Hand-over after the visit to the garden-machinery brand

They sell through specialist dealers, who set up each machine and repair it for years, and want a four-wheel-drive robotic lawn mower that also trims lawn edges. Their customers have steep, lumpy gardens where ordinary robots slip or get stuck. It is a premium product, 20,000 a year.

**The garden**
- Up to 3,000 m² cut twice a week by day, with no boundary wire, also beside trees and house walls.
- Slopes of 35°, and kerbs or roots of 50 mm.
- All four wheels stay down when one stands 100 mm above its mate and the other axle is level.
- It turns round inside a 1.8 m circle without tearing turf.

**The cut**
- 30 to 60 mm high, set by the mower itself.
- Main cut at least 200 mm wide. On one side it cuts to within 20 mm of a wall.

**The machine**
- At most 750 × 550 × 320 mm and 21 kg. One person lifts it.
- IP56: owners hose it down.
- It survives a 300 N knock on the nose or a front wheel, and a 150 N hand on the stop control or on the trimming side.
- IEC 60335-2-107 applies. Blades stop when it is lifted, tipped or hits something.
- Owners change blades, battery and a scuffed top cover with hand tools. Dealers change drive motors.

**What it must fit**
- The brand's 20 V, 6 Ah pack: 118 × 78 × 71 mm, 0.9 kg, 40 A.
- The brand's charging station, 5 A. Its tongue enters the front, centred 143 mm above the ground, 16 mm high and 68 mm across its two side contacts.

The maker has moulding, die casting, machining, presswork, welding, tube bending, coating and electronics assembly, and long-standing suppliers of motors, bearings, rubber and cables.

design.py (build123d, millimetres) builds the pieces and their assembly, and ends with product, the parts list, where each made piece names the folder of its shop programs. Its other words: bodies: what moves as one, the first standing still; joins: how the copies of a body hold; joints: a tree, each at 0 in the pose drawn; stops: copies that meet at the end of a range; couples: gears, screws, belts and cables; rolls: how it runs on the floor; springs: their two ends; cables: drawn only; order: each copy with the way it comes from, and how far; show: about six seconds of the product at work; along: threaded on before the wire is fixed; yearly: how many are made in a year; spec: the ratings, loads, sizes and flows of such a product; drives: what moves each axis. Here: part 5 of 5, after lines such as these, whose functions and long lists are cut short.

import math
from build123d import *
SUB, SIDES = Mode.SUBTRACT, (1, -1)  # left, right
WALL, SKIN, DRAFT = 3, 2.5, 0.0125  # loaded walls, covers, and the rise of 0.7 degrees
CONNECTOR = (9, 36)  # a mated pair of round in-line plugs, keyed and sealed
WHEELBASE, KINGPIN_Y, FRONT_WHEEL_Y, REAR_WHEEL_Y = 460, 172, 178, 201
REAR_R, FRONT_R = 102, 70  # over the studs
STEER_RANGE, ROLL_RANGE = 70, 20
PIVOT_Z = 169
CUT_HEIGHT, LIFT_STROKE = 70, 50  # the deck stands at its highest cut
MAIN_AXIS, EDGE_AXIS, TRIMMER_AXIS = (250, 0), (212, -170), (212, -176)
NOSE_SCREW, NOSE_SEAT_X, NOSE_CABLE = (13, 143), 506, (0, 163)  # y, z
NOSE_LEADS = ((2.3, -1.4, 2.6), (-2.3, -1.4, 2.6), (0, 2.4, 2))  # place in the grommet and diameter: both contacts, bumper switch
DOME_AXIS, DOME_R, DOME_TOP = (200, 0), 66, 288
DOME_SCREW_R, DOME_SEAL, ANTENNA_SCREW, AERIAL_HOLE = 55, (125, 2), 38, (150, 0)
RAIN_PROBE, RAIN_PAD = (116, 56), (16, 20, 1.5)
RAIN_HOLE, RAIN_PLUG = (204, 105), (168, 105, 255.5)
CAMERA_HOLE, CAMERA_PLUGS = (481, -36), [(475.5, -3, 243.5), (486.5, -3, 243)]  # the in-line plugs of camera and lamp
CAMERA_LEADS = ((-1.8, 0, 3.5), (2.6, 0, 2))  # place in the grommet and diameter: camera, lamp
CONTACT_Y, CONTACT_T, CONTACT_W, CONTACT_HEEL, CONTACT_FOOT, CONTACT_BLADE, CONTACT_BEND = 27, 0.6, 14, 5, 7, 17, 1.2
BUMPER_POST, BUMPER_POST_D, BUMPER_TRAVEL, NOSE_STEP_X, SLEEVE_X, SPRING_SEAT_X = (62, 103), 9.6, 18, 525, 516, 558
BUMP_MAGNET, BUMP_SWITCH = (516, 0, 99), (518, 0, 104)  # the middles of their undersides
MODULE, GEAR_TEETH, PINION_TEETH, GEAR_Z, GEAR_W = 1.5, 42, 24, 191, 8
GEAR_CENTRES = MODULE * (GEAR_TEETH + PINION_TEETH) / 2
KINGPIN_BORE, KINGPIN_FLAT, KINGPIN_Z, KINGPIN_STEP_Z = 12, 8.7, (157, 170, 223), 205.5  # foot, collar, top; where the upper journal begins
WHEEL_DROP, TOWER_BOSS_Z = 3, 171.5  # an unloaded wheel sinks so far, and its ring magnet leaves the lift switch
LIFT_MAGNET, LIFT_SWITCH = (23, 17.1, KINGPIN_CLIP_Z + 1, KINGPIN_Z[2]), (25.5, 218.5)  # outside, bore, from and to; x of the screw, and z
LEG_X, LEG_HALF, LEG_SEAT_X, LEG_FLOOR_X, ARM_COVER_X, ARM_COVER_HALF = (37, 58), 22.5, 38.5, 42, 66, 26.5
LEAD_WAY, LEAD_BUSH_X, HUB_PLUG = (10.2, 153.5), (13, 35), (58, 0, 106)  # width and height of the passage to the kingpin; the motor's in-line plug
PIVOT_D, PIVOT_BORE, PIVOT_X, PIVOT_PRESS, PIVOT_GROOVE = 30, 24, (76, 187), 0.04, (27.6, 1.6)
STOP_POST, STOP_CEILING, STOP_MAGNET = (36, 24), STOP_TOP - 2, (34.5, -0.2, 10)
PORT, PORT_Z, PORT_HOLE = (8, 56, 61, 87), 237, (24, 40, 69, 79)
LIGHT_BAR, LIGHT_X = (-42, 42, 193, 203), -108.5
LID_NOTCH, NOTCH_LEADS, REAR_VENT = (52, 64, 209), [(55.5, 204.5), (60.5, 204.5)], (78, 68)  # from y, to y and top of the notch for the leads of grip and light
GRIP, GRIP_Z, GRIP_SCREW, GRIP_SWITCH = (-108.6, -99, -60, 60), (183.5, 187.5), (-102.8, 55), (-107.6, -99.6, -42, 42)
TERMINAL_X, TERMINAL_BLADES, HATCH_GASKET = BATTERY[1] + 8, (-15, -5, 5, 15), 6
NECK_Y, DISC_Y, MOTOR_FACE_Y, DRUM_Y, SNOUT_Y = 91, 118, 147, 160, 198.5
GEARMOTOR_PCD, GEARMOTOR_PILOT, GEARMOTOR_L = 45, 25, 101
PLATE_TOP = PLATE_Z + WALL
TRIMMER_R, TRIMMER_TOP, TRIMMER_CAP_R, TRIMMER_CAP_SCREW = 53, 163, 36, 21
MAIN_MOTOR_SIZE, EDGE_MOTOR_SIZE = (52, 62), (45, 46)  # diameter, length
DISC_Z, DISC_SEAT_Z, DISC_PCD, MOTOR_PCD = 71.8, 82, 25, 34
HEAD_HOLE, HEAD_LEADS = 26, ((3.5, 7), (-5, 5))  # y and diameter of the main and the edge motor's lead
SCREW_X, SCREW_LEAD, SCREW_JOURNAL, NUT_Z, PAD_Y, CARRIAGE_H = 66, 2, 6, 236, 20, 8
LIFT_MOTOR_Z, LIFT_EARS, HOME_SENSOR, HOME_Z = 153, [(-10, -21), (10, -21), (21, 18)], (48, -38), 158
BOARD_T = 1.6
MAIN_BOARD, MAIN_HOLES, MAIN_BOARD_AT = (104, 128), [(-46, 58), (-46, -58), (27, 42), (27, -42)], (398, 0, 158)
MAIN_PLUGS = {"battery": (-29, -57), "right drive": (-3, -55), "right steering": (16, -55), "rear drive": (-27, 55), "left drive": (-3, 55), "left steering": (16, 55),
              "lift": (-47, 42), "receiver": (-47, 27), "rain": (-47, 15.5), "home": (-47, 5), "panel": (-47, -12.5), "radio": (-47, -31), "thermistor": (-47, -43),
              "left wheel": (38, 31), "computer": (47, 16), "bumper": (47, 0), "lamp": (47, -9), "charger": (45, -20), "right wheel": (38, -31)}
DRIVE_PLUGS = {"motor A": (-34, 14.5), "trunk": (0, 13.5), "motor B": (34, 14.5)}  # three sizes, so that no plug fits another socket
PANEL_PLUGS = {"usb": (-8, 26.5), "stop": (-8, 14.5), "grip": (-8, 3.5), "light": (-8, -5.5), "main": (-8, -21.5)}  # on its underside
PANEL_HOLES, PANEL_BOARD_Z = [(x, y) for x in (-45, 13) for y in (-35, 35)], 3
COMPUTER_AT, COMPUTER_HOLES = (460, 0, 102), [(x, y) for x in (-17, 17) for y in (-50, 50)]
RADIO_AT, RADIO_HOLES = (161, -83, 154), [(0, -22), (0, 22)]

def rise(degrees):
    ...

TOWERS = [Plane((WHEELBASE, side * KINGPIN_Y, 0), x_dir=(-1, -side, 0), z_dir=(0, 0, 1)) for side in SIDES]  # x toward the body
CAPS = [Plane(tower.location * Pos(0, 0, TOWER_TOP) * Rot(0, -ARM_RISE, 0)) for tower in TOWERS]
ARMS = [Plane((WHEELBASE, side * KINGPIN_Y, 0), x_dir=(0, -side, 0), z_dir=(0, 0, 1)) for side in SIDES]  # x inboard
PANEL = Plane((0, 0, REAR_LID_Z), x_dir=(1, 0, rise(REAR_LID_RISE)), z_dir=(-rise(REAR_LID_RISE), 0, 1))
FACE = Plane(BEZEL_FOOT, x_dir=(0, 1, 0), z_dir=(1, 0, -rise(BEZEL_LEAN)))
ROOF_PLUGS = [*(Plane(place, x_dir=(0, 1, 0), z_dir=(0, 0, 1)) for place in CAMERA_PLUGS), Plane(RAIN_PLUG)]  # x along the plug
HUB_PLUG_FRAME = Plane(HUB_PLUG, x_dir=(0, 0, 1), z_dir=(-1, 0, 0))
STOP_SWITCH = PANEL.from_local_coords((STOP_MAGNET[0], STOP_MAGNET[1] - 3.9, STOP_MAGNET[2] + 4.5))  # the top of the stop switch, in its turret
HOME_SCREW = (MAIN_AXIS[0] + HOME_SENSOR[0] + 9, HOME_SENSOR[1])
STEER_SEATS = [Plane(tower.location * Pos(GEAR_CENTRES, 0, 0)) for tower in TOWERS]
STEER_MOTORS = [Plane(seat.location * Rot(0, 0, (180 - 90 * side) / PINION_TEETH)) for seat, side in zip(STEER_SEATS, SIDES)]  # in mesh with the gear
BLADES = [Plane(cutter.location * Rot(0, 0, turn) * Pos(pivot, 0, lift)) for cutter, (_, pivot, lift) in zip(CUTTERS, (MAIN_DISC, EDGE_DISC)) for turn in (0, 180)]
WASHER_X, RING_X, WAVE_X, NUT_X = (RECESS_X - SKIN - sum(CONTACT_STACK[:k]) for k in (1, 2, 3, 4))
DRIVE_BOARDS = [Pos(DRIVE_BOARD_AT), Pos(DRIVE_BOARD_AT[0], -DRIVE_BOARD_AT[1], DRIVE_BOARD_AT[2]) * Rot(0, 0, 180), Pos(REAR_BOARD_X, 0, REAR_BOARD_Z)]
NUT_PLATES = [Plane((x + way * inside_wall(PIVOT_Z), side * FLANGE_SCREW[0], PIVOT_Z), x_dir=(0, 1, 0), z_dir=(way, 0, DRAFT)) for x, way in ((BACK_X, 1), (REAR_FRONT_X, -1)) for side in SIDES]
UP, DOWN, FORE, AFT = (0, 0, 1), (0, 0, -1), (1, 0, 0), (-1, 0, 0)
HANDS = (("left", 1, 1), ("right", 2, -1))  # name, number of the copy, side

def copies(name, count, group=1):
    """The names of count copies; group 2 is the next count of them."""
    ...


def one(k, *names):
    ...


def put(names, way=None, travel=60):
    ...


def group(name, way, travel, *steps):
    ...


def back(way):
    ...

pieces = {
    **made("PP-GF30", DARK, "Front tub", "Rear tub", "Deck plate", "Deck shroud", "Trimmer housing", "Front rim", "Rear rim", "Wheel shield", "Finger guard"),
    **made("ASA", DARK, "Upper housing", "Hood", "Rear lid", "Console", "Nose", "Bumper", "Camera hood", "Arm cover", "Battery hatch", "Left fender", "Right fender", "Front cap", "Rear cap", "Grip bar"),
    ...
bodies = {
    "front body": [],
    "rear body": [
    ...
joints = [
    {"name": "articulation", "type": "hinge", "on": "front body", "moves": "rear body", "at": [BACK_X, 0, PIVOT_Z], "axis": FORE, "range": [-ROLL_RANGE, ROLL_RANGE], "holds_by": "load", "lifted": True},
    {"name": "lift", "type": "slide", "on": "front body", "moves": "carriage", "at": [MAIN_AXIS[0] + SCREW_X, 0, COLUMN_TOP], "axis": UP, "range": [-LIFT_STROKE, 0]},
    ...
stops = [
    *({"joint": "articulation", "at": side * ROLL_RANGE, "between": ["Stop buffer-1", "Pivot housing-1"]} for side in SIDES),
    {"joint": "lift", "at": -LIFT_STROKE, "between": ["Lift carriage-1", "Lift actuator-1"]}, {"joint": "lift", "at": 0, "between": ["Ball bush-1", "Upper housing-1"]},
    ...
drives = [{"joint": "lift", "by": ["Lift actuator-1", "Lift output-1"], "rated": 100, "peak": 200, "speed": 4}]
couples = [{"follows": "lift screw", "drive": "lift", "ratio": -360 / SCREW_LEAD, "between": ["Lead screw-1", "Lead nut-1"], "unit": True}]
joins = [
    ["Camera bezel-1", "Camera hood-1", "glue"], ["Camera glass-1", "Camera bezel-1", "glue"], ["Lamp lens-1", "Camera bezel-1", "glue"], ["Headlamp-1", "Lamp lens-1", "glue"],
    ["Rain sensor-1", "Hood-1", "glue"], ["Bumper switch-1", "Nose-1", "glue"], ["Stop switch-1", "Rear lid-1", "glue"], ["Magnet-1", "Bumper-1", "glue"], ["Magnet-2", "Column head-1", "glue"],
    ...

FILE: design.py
for hand, k, side in HANDS:
    bodies[f"{hand} rear wheel"] = [*one(k, "Gearmotor shaft", "Wheel bearing inner", "Seal sleeve", "Wheel hub", "Hub washer", "Hub screw", "Rear rim", "Rear tyre", "Rear cap"), *copies("Rear wheel screw", 5, k)]
    bodies[f"{hand} gear"] = one(k, "Steering gear", "Lower bearing inner", "Upper bearing inner")
    bodies[f"{hand} arm"] = [*one(k, "Wheel arm", "Arm cover", "Lead bush", "Hub motor plug", "Kingpin", "Kingpin dowel", "Kingpin circlip", "Ring magnet", "Kingpin bung", "Hub motor axle"),
                             *copies("Arm cover screw", 2, k), *copies("Hub motor screw", 4, k)]
    bodies[f"{hand} pinion"] = one(k, "Steering pinion", "Steering output", "Pinion clip")
    bodies[f"{hand} front wheel"] = [*one(k, "Hub motor shell", "Front rim", "Front tyre", "Front cap"), *copies("Front wheel screw", 5, k)]
    kingpin = [WHEELBASE, side * KINGPIN_Y, GEAR_Z]
    joints += [
        {"name": f"{hand} rear drive", "type": "hinge", "on": "rear body", "moves": f"{hand} rear wheel", "at": [0, side * REAR_WHEEL_Y, REAR_R], "axis": [0, 1, 0]},
        {"name": f"{hand} steering", "type": "hinge", "on": "front body", "moves": f"{hand} gear", "at": kingpin, "axis": UP, "range": [-STEER_RANGE, STEER_RANGE]},
        {"name": f"{hand} wheel drop", "type": "slide", "on": f"{hand} gear", "moves": f"{hand} arm", "at": kingpin, "axis": DOWN, "range": [0, WHEEL_DROP], "holds_by": "load", "lifted": True},
        {"name": f"{hand} pinion", "type": "hinge", "on": "front body", "moves": f"{hand} pinion", "at": tuple(STEER_SEATS[k - 1].from_local_coords((0, 0, GEAR_Z))), "axis": UP},
        {"name": f"{hand} front drive", "type": "hinge", "on": f"{hand} arm", "moves": f"{hand} front wheel", "at": [WHEELBASE, side * FRONT_WHEEL_Y, FRONT_R], "axis": [0, 1, 0]}]
    stops += [{"joint": f"{hand} wheel drop", "at": 0, "between": one(k, "Kingpin", "Lower bearing inner")}, {"joint": f"{hand} wheel drop", "at": WHEEL_DROP, "between": one(k, "Kingpin circlip", "Upper bearing inner")}]
    drives += [  # all four wheels are braked, 9 N m at the rear and 4.2 in front: on a steep bank the tyres of one axle alone would skid. The controller holds all four to 0.35 m/s, and to 0.2 down slopes over 15 degrees and on the way home in rain, for the bumper's sake
        {"joint": f"{hand} rear drive", "by": one(k, "Gearmotor", "Gearmotor shaft"), "rated": 5.5, "peak": 11, "speed": 196, "brake": True},
        {"joint": f"{hand} front drive", "by": one(k, "Hub motor axle", "Hub motor shell"), "rated": 3.3, "peak": 6.6, "speed": 286, "brake": True},
        {"joint": f"{hand} steering", "by": one(k, "Steering actuator", "Steering output"), "rated": 3, "peak": 6, "speed": 120}]
    couples.append({"follows": f"{hand} pinion", "drive": f"{hand} steering", "ratio": -GEAR_TEETH / PINION_TEETH, "between": one(k, "Steering pinion", "Steering gear")})
    joins += [[*one(k, a, b), how] for a, b, how in (
        ("Front tyre", "Front rim", "overmould"), ("Rear tyre", "Rear rim", "overmould"), ("Kingpin", "Wheel arm", "press"), ("Kingpin dowel", "Kingpin", "press"), ("Kingpin bung", "Kingpin", "press"),
        ("Upper bearing outer", "Steering plate", "press"), ("Axle seal", "Axle housing", "press"), ("Stop buffer", "Stop pin", "press"), ("Axle gasket", "Axle housing", "glue"), ("Lead bush", "Wheel arm", "press"),
        ("Hub motor plug", "Arm cover", "clamp"))]
    joins.append([*one(k, "Gearmotor", "Axle housing"), "glue"])  # a flange sealant round the four screws, which parts again
    joins += [[f"{a}-{k}", b, how] for a, b, how in (
        ("Lower bearing outer", "Front tub-1", "press"), ("Kingpin seal", "Front tub-1", "press"), ("Pivot bush", "Pivot housing-1", "press"), ("Stop pin", "Pivot bracket-1", "press"),
        ("Button dowel", "Stop button-1", "press"), ("Ball bush", "Column head-1", "glue"))]
for k, (disc, axis, rated, speed) in enumerate((("Main", MAIN_AXIS, 0.3, 16800), ("Edge", EDGE_AXIS, 0.09, 21000)), 1):
    name = f"{disc.lower()} disc"
    bodies[name] = [f"{disc} disc-1", f"{disc} motor shaft-1", *one(k, "Cutter hub", "Set screw"), *copies("Disc screw", 3, k), *copies("Blade insert", 2, k), *copies("Blade screw", 2, k)]
    joints.append({"name": name, "type": "hinge", "on": "deck", "moves": name, "at": [*axis, DISC_SEAT_Z], "axis": UP})
    drives.append({"joint": name, "by": [f"{disc} motor-1", f"{disc} motor shaft-1"], "rated": rated, "peak": 2 * rated, "speed": speed})
    for blade in (2 * k - 1, 2 * k):
        bodies[f"blade {blade}"] = [f"Blade-{blade}"]
        joints.append({"name": f"blade {blade}", "type": "hinge", "on": name, "moves": f"blade {blade}", "at": tuple(BLADES[blade - 1].from_local_coords((0, 0, CUT_HEIGHT))), "axis": UP, "holds_by": "load"})


def steering_steps(hand, k, side):
    out = (0, side, 0)
    return [
        put(one(k, "Lower bearing outer", "Lower bearing inner"), DOWN), put(f"Kingpin seal-{k}", DOWN), put(f"Steering gear-{k}", UP),
        *group(f"{hand} steering drive", UP, 60,
               put(f"Steering plate-{k}"), put(one(k, "Upper bearing outer", "Upper bearing inner"), UP), put(f"Lift switch-{k}", UP), put(f"Lift switch screw-{k}", UP), put(one(k, "Steering actuator", "Steering output"), UP),
               put(copies("Actuator screw", 4, k), DOWN), put(f"Steering pinion-{k}", DOWN), put(f"Pinion clip-{k}", tuple(STEER_MOTORS[k - 1].x_dir), 30)),
        put(copies("Steering plate screw", 2, k), UP),
        *group(f"{hand} wheel arm", DOWN, 120,
               put(f"Wheel arm-{k}"), *group(f"{hand} kingpin", UP, 60, put(f"Kingpin-{k}"), put(f"Kingpin dowel-{k}", out, 20)), put(f"Lead bush-{k}", back(out)),
               put(one(k, "Hub motor axle", "Hub motor shell"), out, 90), put(copies("Hub motor screw", 4, k), back(out)),
               *group(f"{hand} arm cover", back(out), 60, put(f"Arm cover-{k}"), put(f"Hub motor plug-{k}", out)), put(copies("Arm cover screw", 2, k), out, 90),
               *group(f"{hand} front tyre", out, 100, put(f"Front rim-{k}"), put(f"Front tyre-{k}", out, 90)),
               put(f"Front cap-{k}", out), put(copies("Front wheel screw", 5, k), out)),
        put(f"Kingpin circlip-{k}", UP), put(f"Ring magnet-{k}", UP), put(f"Kingpin bung-{k}", UP)]


def axle_steps(hand, k, side):
    out = (0, side, 0)
    return [
        *group(f"{hand} axle", out, 120,
               put(f"Axle housing-{k}"), put(one(k, "Gearmotor", "Gearmotor shaft"), back(out), 150), put(f"Axle gasket-{k}", back(out)),
               *group(f"{hand} fender", out, 120, put(f"{hand.title()} fender-1"), put(f"Tyre brush-{k}", DOWN)), put(copies("Fender screw", 3, k), back(out))),
        put(copies("Axle housing screw", 4, k), out, 130), put(f"Wheel shield-{k}", out, 100), put(copies("Gearmotor screw", 4, k), out, 100),
        put(one(k, "Wheel bearing outer", "Wheel bearing inner"), out), put(f"Seal sleeve-{k}", out), put(f"Axle seal-{k}", out),
        put(f"Wheel hub-{k}", out), put(f"Hub washer-{k}", out), put(f"Hub screw-{k}", out),
        *group(f"{hand} rear tyre", out, 100, put(f"Rear rim-{k}"), put(f"Rear tyre-{k}", out, 90)),
        put(f"Rear cap-{k}", out), put(copies("Rear wheel screw", 5, k), out)]


def disc_steps(disc, k):
    return [*group(f"{disc.lower()} cutter", DOWN, 60, put(f"{disc} disc-1"), put(copies("Blade insert", 2, k), UP), put(copies("Blade", 2, k), DOWN), put(copies("Blade screw", 2, k), DOWN)),
            put(copies("Disc screw", 3, k), DOWN)]


PANEL_UP, FACE_OUT = tuple(PANEL.z_dir), tuple(FACE.z_dir)
order = [
    put("Front tub-1"), put("Vent plug-1", UP, 80), put("Nose grommet-1", FORE, 20),
    put(["Vision computer-1", "Radio module-1"], UP, 130), put(copies("Module screw", 6), UP, 130),
    put(["Main board-1", *copies("Drive board", 2)], UP, 80), put([*copies("Main board screw", 4), *copies("Drive board screw", 8)], UP, 80),
    *(step for hand in HANDS for step in steering_steps(*hand)),
    *(put(f"Nut plate-{k}", tuple(NUT_PLATES[k - 1].y_dir)) for k in (1, 2)), put(["Pivot gasket-1", *copies("Screw seal", 4)], AFT),
    *group("pivot housing", AFT, 100, put("Pivot housing-1"), put("Pivot bush-1", AFT), put("Pivot seal-1", FORE), put("Middle bush-1", FORE), put("Pivot bush-2", FORE)),
    put(copies("Pivot housing screw", 4), AFT),
    *group("rear body", AFT, 120,
           put("Rear tub-1"), put("Vent plug-2", UP, 150), *(put(f"Nut plate-{k}", tuple(-NUT_PLATES[k - 1].y_dir)) for k in (3, 4)), put(["Pivot gasket-2", *copies("Screw seal", 4, 2)], FORE),
           *group("pivot", FORE, 60, put("Pivot bracket-1"), put("Pivot tube-1", AFT, 120), put(copies("Stop pin", 2), FORE), put(copies("Stop buffer", 2), FORE)),
           put(copies("Pivot bracket screw", 4), FORE),
           *group("battery holder", UP, 150, put("Battery holder-1"), put("Terminal block-1", DOWN, 90), put(copies("Terminal screw", 2), UP), put("Drive board-3", UP), put(copies("Rear board screw", 4), UP)),
           put(copies("Holder screw", 4), UP, 150),
           *(step for hand in HANDS for step in axle_steps(*hand))),
    put("Pivot circlip-1", FORE, 15), put("Rear seal-1", UP),
    *group("rear lid", UP, 80,
           put("Rear lid-1"), {"put": ["Light bar-1"], "path": [[8, 0, 0], [0, 0, -40]]}, {"put": ["Light strip-1"], "path": [[4, 0, 0], [0, 0, -40]]}, put("USB socket-1", DOWN), put("Port flap-1", UP),
           *group("grip", DOWN, 60, put("Grip bar-1"), put("Grip switch-1", DOWN)), put(copies("Grip screw", 2), DOWN), put("Notch grommet-1", DOWN),
           put("Stop switch-1", DOWN), put("Console gasket-1", PANEL_UP), put(copies("Stop spring", 2), PANEL_UP),
           *group("console", PANEL_UP, 50,
                  put("Console-1"), put("Display window-1", PANEL_UP), put("Keypad-1", back(PANEL_UP)),
                  *group("stop button", back(PANEL_UP), 50, put("Stop button-1"), put("Magnet-3", back(PANEL_UP)), *(put(f"Button dowel-{k}", (0, side, 0), 30) for _, k, side in HANDS)),
                  put("Panel board-1", back(PANEL_UP)), put(copies("Panel board screw", 4), back(PANEL_UP))),
           put(copies("Console screw", 4), back(PANEL_UP))),
    put(copies("Rear lid screw", 6), DOWN, 30),
    put("Column seal-1", UP, 80), put(copies("Guide rod", 2), UP, 80), put("Home switch-1", UP, 80), put("Home switch screw-1", UP, 80),
    put(["Lift actuator-1", "Lift output-1"], UP, 80), put(copies("Lift actuator screw", 3), UP, 80),
    *group("carriage", UP, 110, put("Lift carriage-1"), put(["Lead screw-1", "Lead nut-1"], UP, 110), put(copies("Lead nut screw", 2), UP)),
    *group("deck", DOWN, 160,
           put("Motor carrier-1"), put("Deck plate-1", UP), put(copies("Carrier screw", 6), DOWN),
           put(["Main motor-1", "Main motor shaft-1"], UP), put(["Edge motor-1", "Edge motor shaft-1"], UP), put(copies("Cutter motor screw", 8), DOWN),
           put(copies("Cutter hub", 2), DOWN), *(put(f"Set screw-{k}", (0, side, 0), 20) for _, k, side in HANDS),
           *group("column", UP, 80, put("Lift column-1"), put("Column grommet-1", (0, -1, 0), 20)), put(copies("Column screw", 3, 2), DOWN), put("Deck shroud-1", UP, 190),
           *group("trimmer housing", UP, 120, put("Trimmer housing-1"), put("Trimmer cap-1", UP), put(copies("Trimmer cap screw", 2), DOWN, 120)),
           put(copies("Deck screw", 8), DOWN), put("Side guard-1", (0, -1, 0), 120), put("Guard screw-3", DOWN), put(copies("Guard screw", 2), FORE)),
    *group("column head", UP, 90, put("Column head-1"), put(copies("Ball bush", 2), UP), put(["Head seal-1", "Magnet-2"], DOWN)), put(copies("Column screw", 3), UP), put("Column bung-1", UP),
    *group("nose", FORE, 60,
           put("Nose-1"), put(copies("Contact sleeve", 2), AFT), put(copies("Charging contact", 2), FORE), put(copies("Contact screw", 2), FORE),
           *(put(copies(piece, 2), AFT) for piece in ("Contact washer", "Ring terminal", "Contact wave washer", "Contact nut")), put("Bumper switch-1", AFT), put(copies("Bumper spring", 2), FORE),
           *group("bumper", FORE, 60, put("Bumper-1"), put("Magnet-1", UP)), put(copies("Bumper washer", 2), AFT), put(copies("Bumper screw", 2), AFT)),
    put(copies("Nose screw", 2), FORE, 80),
    put("Front seal-1", UP, 80),
    *group("upper housing", UP, 90,
           put("Upper housing-1"), put(one(1, "Camera grommet", "Aerial grommet", "Rain grommet"), UP, 40), put(copies("Roof plug", 3), UP), put(copies("Tower gasket", 2), UP),
           *(step for _, k, _ in HANDS for step in (put(f"Tower cap-{k}", tuple(CAPS[k - 1].z_dir)), put(copies("Tower cap screw", 2, k), tuple(-CAPS[k - 1].z_dir)))),
           put("GNSS receiver-1", UP), put(copies("Receiver screw", 2), UP), put("Dome seal-1", UP), put("Antenna dome-1", UP), put(copies("Dome screw", 3), DOWN, 90)),
    put([*copies("Housing screw", 10), *copies("Well screw", 8)], UP, 100), put(copies("Well plug", 8), UP),
    *group("camera head", UP, 90,
           put("Camera hood-1"),
           *group("camera face", DOWN, 80, put("Camera bezel-1"), put("Camera glass-1", FACE_OUT), put("Lamp lens-1", back(FACE_OUT)), put("Headlamp-1", back(FACE_OUT)),
                  put("Stereo camera-1", back(FACE_OUT)), put(copies("Camera screw", 2), back(FACE_OUT)))),
    put(copies("Camera hood screw", 2), UP),
    *group("hood", UP, 90, put("Hood-1"), put("Rain sensor-1", DOWN), put(copies("Stud grommet", 4), UP)), put(copies("Hood screw", 4), UP),
    *group("cover", UP, 80, put("Top cover-1"), put(copies("Cover stud", 4), DOWN)),
    *disc_steps("Main", 1), *disc_steps("Edge", 2), put("Finger guard-1", DOWN), put(copies("Finger guard screw", 2), DOWN),
    put("Battery-1", AFT, 180),
    *group("hatch", AFT, 70, put("Battery hatch-1"), put("Hatch gasket-1", FORE)), put(copies("Hatch screw", 2), AFT), put(copies("Hatch screw", 2, 2), DOWN),
]


def lead(d, *way, finish="black rubber"):
    """A cable in straight runs between corners, bent at 3.2 diameters; a body's name holds the corners that follow it."""
    corners = []
    for item in way:
        if isinstance(item, str):
            body = item
        else:
            corners.append((body, Vector(item)))
    runs = [(b - a).normalized() for (_, a), (_, b) in zip(corners, corners[1:])]
    stations = [(*corners[0], runs[0])]
    for (body, corner), before, after in zip(corners[1:], runs, runs[1:]):
        tangent = 3.2 * d * rise(before.get_angle(after) / 2)
        stations += [(body, corner - before * tangent, before), (body, corner + after * tangent, after)] if tangent > 0.5 else [(body, corner, after)]
    stations.append((*corners[-1], runs[-1]))
    return {"d": d, "finish": finish, "through": [[body, [round(v, 1) for v in point], [round(v, 3) for v in heading]] for body, point, heading in stations]}

def into(board, plug, top, shift=(0, 0)):
    """The last two corners of a lead that comes down from height top into a socket."""
    foot = (board * Pos(plug[0] + shift[0], plug[1] + shift[1], BOARD_T)).position
    return [(foot.X, foot.Y, top), foot]


def into_main(name, top, shift=(0, 0)):
    return into(Pos(MAIN_BOARD_AT), MAIN_PLUGS[name], top, shift)


def into_drive(k, name, top):
    return into(DRIVE_BOARDS[k - 1], DRIVE_PLUGS[name], top)


def under_panel(name, depth):
    return local(PANEL, (*PANEL_PLUGS[name], -depth), (*PANEL_PLUGS[name], PANEL_BOARD_Z))


def local(frame, *points):
    return [frame.from_local_coords(point) for point in points]


def plug_ends(frame):
    return local(frame, *((side * CONNECTOR[1] / 2, 0, 0) for side in SIDES))


FRONT, REAR = "front body", "rear body"
(MAIN_LEAD_Y, MAIN_LEAD_D), (EDGE_LEAD_Y, EDGE_LEAD_D) = HEAD_LEADS
(CAMERA_LEAD_X, _, CAMERA_LEAD_D), (LAMP_LEAD_X, _, LAMP_LEAD_D) = ((CAMERA_HOLE[0] + x, y, d) for x, y, d in CAMERA_LEADS)
(CHARGE_LEAD_Y, CHARGE_LEAD_Z, CHARGE_LEAD_D), _, (_, BUMP_LEAD_Z, BUMP_LEAD_D) = ((y, NOSE_CABLE[1] + z, d) for y, z, d in NOSE_LEADS)
(CAMERA_OUT, CAMERA_IN), (LAMP_OUT, LAMP_IN), (RAIN_IN, RAIN_OUT) = map(plug_ends, ROOF_PLUGS)

# Rails, all on the main board
#   pack     18 V (20 V full), 21 A rated and 39.9 A if all peak at once: battery, terminal block 45 A, 4 mm2 leads through the pivot, XT60 plug, 40 A fuse
#   charge   5 A from the station's charger, through both contacts, a 7.5 A fuse, a shunt and a switch, which the controller opens on a full, hot or frozen pack
#   motors   18 V, 39.1 A at most: from the pack through the 40 A relay K1, after a precharge. Its coil needs both channels of the stop button and the controller's consent;
#            the controller measures this rail, and does not start on a welded contact. Each drive board (15.9 A at most) has a 15 A blade fuse, which carries 16.5 A for good,
#            and a trunk with two 9 A contacts a pole
#   logic    18 V, 2 A fuse: from the pack through the power latch, which the power key or the station sets and the controller releases; off, nothing draws on the pack
#   5 V      3 A, step-down converter: vision computer and camera, GNSS receiver, radio, lamp, light strip, USB (through a switch that limits at 1 A), Hall switches, encoders, panel board; each drive board makes its own
#   3.3 V    0.5 A, a linear regulator on each board: controllers, RS-485 bus, inertial sensor (tilt)
# Loads and inputs: rated current (peak, at which the driver limits)
#   rear wheel motors, 2 x 2.8 A (5.3 A), with Hall sensors and a brake of 0.3 A, which falls in with the relay: rear drive board, 9-core leads; its trunk runs through the pivot
#   hub motors, 2 x 2.1 A (4 A), with Hall sensors and a brake of 0.1 A (0.9 A as it lifts, before the motors start), which falls in with the relay:
#            left and right drive board, 9-core leads through axle, in-line plug, leg and kingpin
#   main motor 6.1 A (11.8 A, on two contacts a phase) and edge motor 2.3 A (4.4 A), with Hall sensors and thermistor: left and right drive board, leads through the column; shorted windings stop them
#   steering motors, 2 x 0.8 A (1.5 A), and lift motor 0.2 A (0.5 A), with encoders: three H-bridges on the main board, 6-core leads
#   stop channels, power key, keys and display: panel board, 10-core lead through the pivot; stop switch, grip switch, light strip and USB socket: a socket each under the panel board
#   lift sensing stops the blades: a switch beside each kingpin when its wheel hangs, and the grip switch when a hand raises the rear
#   lift, bumper and home switches, pack thermistor, receiver, radio, vision computer: a socket each on the main board
#   camera (to the computer), lamp and rain sensor (to the main board): in-line plugs on the upper housing, mated after it is shut
cables = [
    *(lead(d, REAR, (TERMINAL_X - 4, -20, z), (TERMINAL_X - 4, y, z), (TERMINAL_X - 4, y, PIVOT_Z + up + 2), (TERMINAL_X - 4, -6.5, PIVOT_Z + up + 2), (PIVOT_X[0] + 20, -6.5, PIVOT_Z + up),
           FRONT, (201, -6.5, PIVOT_Z + up), (199, -55, 176 + up), (222, -80, 190 + up), (335, -80, 190 + up), *into_main(socket_name, 190 + up, (shift, 0)), finish=colour)
      for d, y, z, up, socket_name, shift, colour in ((2, -27.5, 146, -4.8, "thermistor", 0, "white rubber"), (3.9, -32.5, 138, -1.5, "battery", 3.6, "red rubber"), (3.9, -36.4, 132, 2.8, "battery", -3.6, "black rubber"))),
    lead(5, REAR, *under_panel("main", 26)[::-1], (-42, -50, 200), (-15, -76, 200), (30, -55, 200), (55, -1, 177), (PIVOT_X[0] + 20, -1, 177),
         FRONT, (200, -1, 177), (198, -55, 186), (222, -80, 199), (335, -80, 199), *into_main("panel", 199)),
    lead(7, REAR, *into_drive(3, "trunk", 203)[::-1], (41, 4, 196), (64, 4, 169), (PIVOT_X[0] + 20, 4, 168), FRONT, (201, 4, 168), (199, 60, 178), (226, 81, 192), (340, 81, 192), *into_main("rear drive", 195)),
    *(lead(5.5, REAR, (0, side * (MOTOR_FACE_Y - GEARMOTOR_L + 9), REAR_R + 19), (0, side * (MOTOR_FACE_Y - GEARMOTOR_L + 9), 195), *into_drive(3, name, 195)) for side, name in zip(SIDES, ("motor B", "motor A"))),
    lead(2.6, REAR, STOP_SWITCH - Vector(0, 0, 14), STOP_SWITCH - Vector(0, 0, 28), *under_panel("stop", 16)),
    lead(3, REAR, (32, 74, PORT_Z - WALL - 12), (32, 74, 208), *under_panel("usb", 16)),
    lead(2, REAR, (GRIP_SWITCH[1] - 1, GRIP_SWITCH[3], GRIP_Z[0] - 1), (-90, 50, 183), (-86, *NOTCH_LEADS[0]), (-56, *NOTCH_LEADS[0]), *under_panel("grip", 16)),
    lead(2, REAR, (LIGHT_X + 3, LIGHT_BAR[1], 198), (-97, 49, 201), (-88, *NOTCH_LEADS[1]), (-48, *NOTCH_LEADS[1]), (-35, 5, 204), *under_panel("light", 19)),
    lead(MAIN_LEAD_D, "deck", (MAIN_AXIS[0], MAIN_LEAD_Y, PLATE_TOP + MAIN_MOTOR_SIZE[1]), (MAIN_AXIS[0], MAIN_LEAD_Y, 257), FRONT, *into_drive(1, "motor A", 230)),
    lead(EDGE_LEAD_D, "deck", (EDGE_AXIS[0], EDGE_AXIS[1] + EDGE_MOTOR_SIZE[0] / 2, 116), (EDGE_AXIS[0], -135, 116), (MAIN_AXIS[0], -75, 116), (MAIN_AXIS[0], -28.8, 116), (MAIN_AXIS[0], -28.8, 175),
         (MAIN_AXIS[0], EDGE_LEAD_Y, 212), (MAIN_AXIS[0], EDGE_LEAD_Y, 254), FRONT, *into_drive(2, "motor B", 232)),
    lead(3.5, FRONT, (MAIN_AXIS[0] + SCREW_X, 50, LIFT_MOTOR_Z + 18), (MAIN_AXIS[0] + SCREW_X, 50, 186), *into_main("lift", 186)),
    lead(2, FRONT, (HOME_SCREW[0] + 5, HOME_SCREW[1], HOME_Z + 1.5), (338, HOME_SCREW[1], HOME_Z + 1.5), (338, HOME_SCREW[1], 178), *into_main("home", 178)),
    lead(3, FRONT, (DOME_AXIS[0] - 18, 0, 272.6), (*AERIAL_HOLE, 272.6), (*AERIAL_HOLE, 205), (140, 70, 200), (185, 80, 201), (340, 80, 201), *into_main("receiver", 201)),
    lead(2, FRONT, (RAIN_PROBE[0], RAIN_PROBE[1] + 8, 266.5), (RAIN_PROBE[0], 82, 266), (135, *RAIN_PLUG[1:]), RAIN_OUT),
    lead(2, FRONT, RAIN_IN, (*RAIN_HOLE, RAIN_PLUG[2]), (*RAIN_HOLE, 236), (160, 100, 215), (175, 78, 207), (335, 78, 207), *into_main("rain", 207)),
    lead(3, FRONT, (*RADIO_AT[:2], RADIO_AT[2] + 6), (*RADIO_AT[:2], 181), (205, -88, 181), (335, -86, 181), *into_main("radio", 181)),
    lead(5, FRONT, (COMPUTER_AT[0] + 4, 49, COMPUTER_AT[2] + 2), (COMPUTER_AT[0] + 4, 49, 188), *into_main("computer", 188)),
    lead(CAMERA_LEAD_D, FRONT, *local(FACE, (30, 47, -16)), (CAMERA_OUT.X, 30, CAMERA_OUT.Z), CAMERA_OUT),
    lead(CAMERA_LEAD_D, FRONT, CAMERA_IN, (CAMERA_LEAD_X, CAMERA_HOLE[1], CAMERA_IN.Z + 3), (CAMERA_LEAD_X, CAMERA_HOLE[1], 212), (470, 30, 200), (COMPUTER_AT[0] + 4, -49, 165), (COMPUTER_AT[0] + 4, -49, COMPUTER_AT[2] + 2)),
    lead(LAMP_LEAD_D, FRONT, *local(FACE, (20, 13.5, -6.7)), (499.5, 20, 202.5), (499.5, 23, LAMP_OUT.Z), (LAMP_OUT.X, 23, LAMP_OUT.Z), LAMP_OUT),
    lead(LAMP_LEAD_D, FRONT, LAMP_IN, (LAMP_LEAD_X, CAMERA_HOLE[1], LAMP_IN.Z), (LAMP_LEAD_X, CAMERA_HOLE[1], 218), (478, 35, 215), *into_main("lamp", 200)),
    lead(BUMP_LEAD_D, FRONT, (BUMP_SWITCH[0] - 4, 0, BUMP_SWITCH[2] + 1.5), (506, 0, BUMP_SWITCH[2] + 1.5), (506, 0, BUMP_LEAD_Z), (476, 0, BUMP_LEAD_Z), (466, 0, 184), *into_main("bumper", 184)),
]
for hand, k, side in HANDS:
    arm, tower = ARMS[k - 1], TOWERS[k - 1]
    above, below = local(arm, *plug_ends(HUB_PLUG_FRAME))
    cables += [
        lead(5, f"{hand} arm", *local(arm, (LEG_SEAT_X + 1, 0, FRONT_R), (HUB_PLUG[0], 0, FRONT_R)), below),
        lead(5, f"{hand} arm", above, *local(arm, (HUB_PLUG[0], 0, LEAD_WAY[1]), (-3.4, 0, LEAD_WAY[1]), (-3.4, 0, 180), (0, 0, 204), (0, 0, KINGPIN_Z[2] + 2)),
             FRONT, *local(tower, (-3, 0, 256), (27, -15 * side, 249), (29, -17 * side, 219), (70, -25 * side, 219), (120, -24 * side, 219)), *into_drive(k, "motor B" if side > 0 else "motor A", 219)),
        lead(4.5, FRONT, *local(tower, (GEAR_CENTRES + 18, 0, 222), (125, 0, 222)), *into_main(f"{hand} steering", 208)),
        lead(2, FRONT, *local(tower, (20, 4 * side, LIFT_SWITCH[1] + 1.5), (20, 24 * side, LIFT_SWITCH[1] + 1.5), (112, 22 * side, LIFT_SWITCH[1] + 1.5)), *into_main(f"{hand} wheel", 218)),
        lead(7, FRONT, *into_drive(k, "trunk", 204)[::-1], (285, 92 * side, 204), (345, 92 * side, 194), (375, 80 * side, 194), *into_main(f"{hand} drive", 194)),
        lead(CHARGE_LEAD_D, FRONT, (RING_X - 1, side * CONTACT_Y, NOSE_SCREW[1] + 11.5), (RING_X - 1, side * CONTACT_Y, 167), (504, side * CHARGE_LEAD_Y, CHARGE_LEAD_Z),
             (470, side * CHARGE_LEAD_Y, CHARGE_LEAD_Z), (458, 2 * side - 14, 183), *into_main("charger", 183, (0, 2 * side)), finish="red rubber" if side > 0 else "black rubber")]

product = {
    "name": "Four-wheel-drive robotic lawn mower with edge trimmer",
    "yearly": 20000,
    "pieces": pieces,
    "bodies": bodies,
    "joins": joins,
    "joints": joints,
    "drives": drives,
    "couples": couples,
    "stops": stops,
    "springs": [
        *({"copy": f"Bumper spring-{k}", "from": ["front body", [NOSE_STEP_X, side * BUMPER_POST[0], BUMPER_POST[1]]], "to": ["bumper", [SPRING_SEAT_X, side * BUMPER_POST[0], BUMPER_POST[1]]]} for _, k, side in HANDS),
        *({"copy": f"Stop spring-{k}", "from": ["rear body", tuple(PANEL.from_local_coords((STOP_POST[0], side * STOP_POST[1], 0)))],
           "to": ["stop button", tuple(PANEL.from_local_coords((STOP_POST[0], side * STOP_POST[1], STOP_CEILING)))]} for _, k, side in HANDS)],
    "rolls": {"along": FORE, "wheels": [[f"{hand} {end.lower()} drive", f"{end} tyre-{k}"] for end in ("Rear", "Front") for hand, k, _ in HANDS]},
    "cables": cables,
    "order": order,
    "show": [
        {"move": {"lift": -35, "main disc": 720, "edge disc": 900}, "seconds": 1.2},
        {"move": {"roll": 450, "main disc": 2520, "edge disc": 3150}, "seconds": 2, "steady": True},
        {"move": {"articulation": 12, "main disc": 2880, "edge disc": 3600}, "seconds": 0.5, "steady": True},
        {"move": {"articulation": 0, "left steering": 55, "right steering": 38, "main disc": 3240, "edge disc": 4050}, "seconds": 1, "steady": True},
        {"move": {"left steering": -38, "right steering": -55, "main disc": 3960, "edge disc": 4950}, "seconds": 1, "steady": True},
        {"move": {"left steering": 0, "right steering": 0, "lift": 0}, "seconds": 1}],
    "spec": {
        "size": [675, 500, 290], "grams": 18800, "volts": 20,
        "ip": 56,
        "loads": [  # estimates: a knock on the bumper and on a front wheel, a slap on the button, the mower's weight on its grip, a hand on the trimmer, and the drives' peaks
            {"on": "Bumper-1", "newtons": 300, "way": AFT}, {"on": "Stop button-1", "newtons": 150, "way": DOWN},
            {"on": "Front tyre-1", "newtons": 300, "way": AFT, "at": [WHEELBASE + FRONT_R, FRONT_WHEEL_Y, FRONT_R]},
            {"on": "Grip bar-1", "newtons": 185, "way": UP}, {"on": "Trimmer housing-1", "newtons": 150, "way": DOWN, "at": [*TRIMMER_AXIS, TRIMMER_TOP]},
            {"joint": "left rear drive", "newton_metres": 11}, {"joint": "left steering", "newton_metres": 6}]},
}
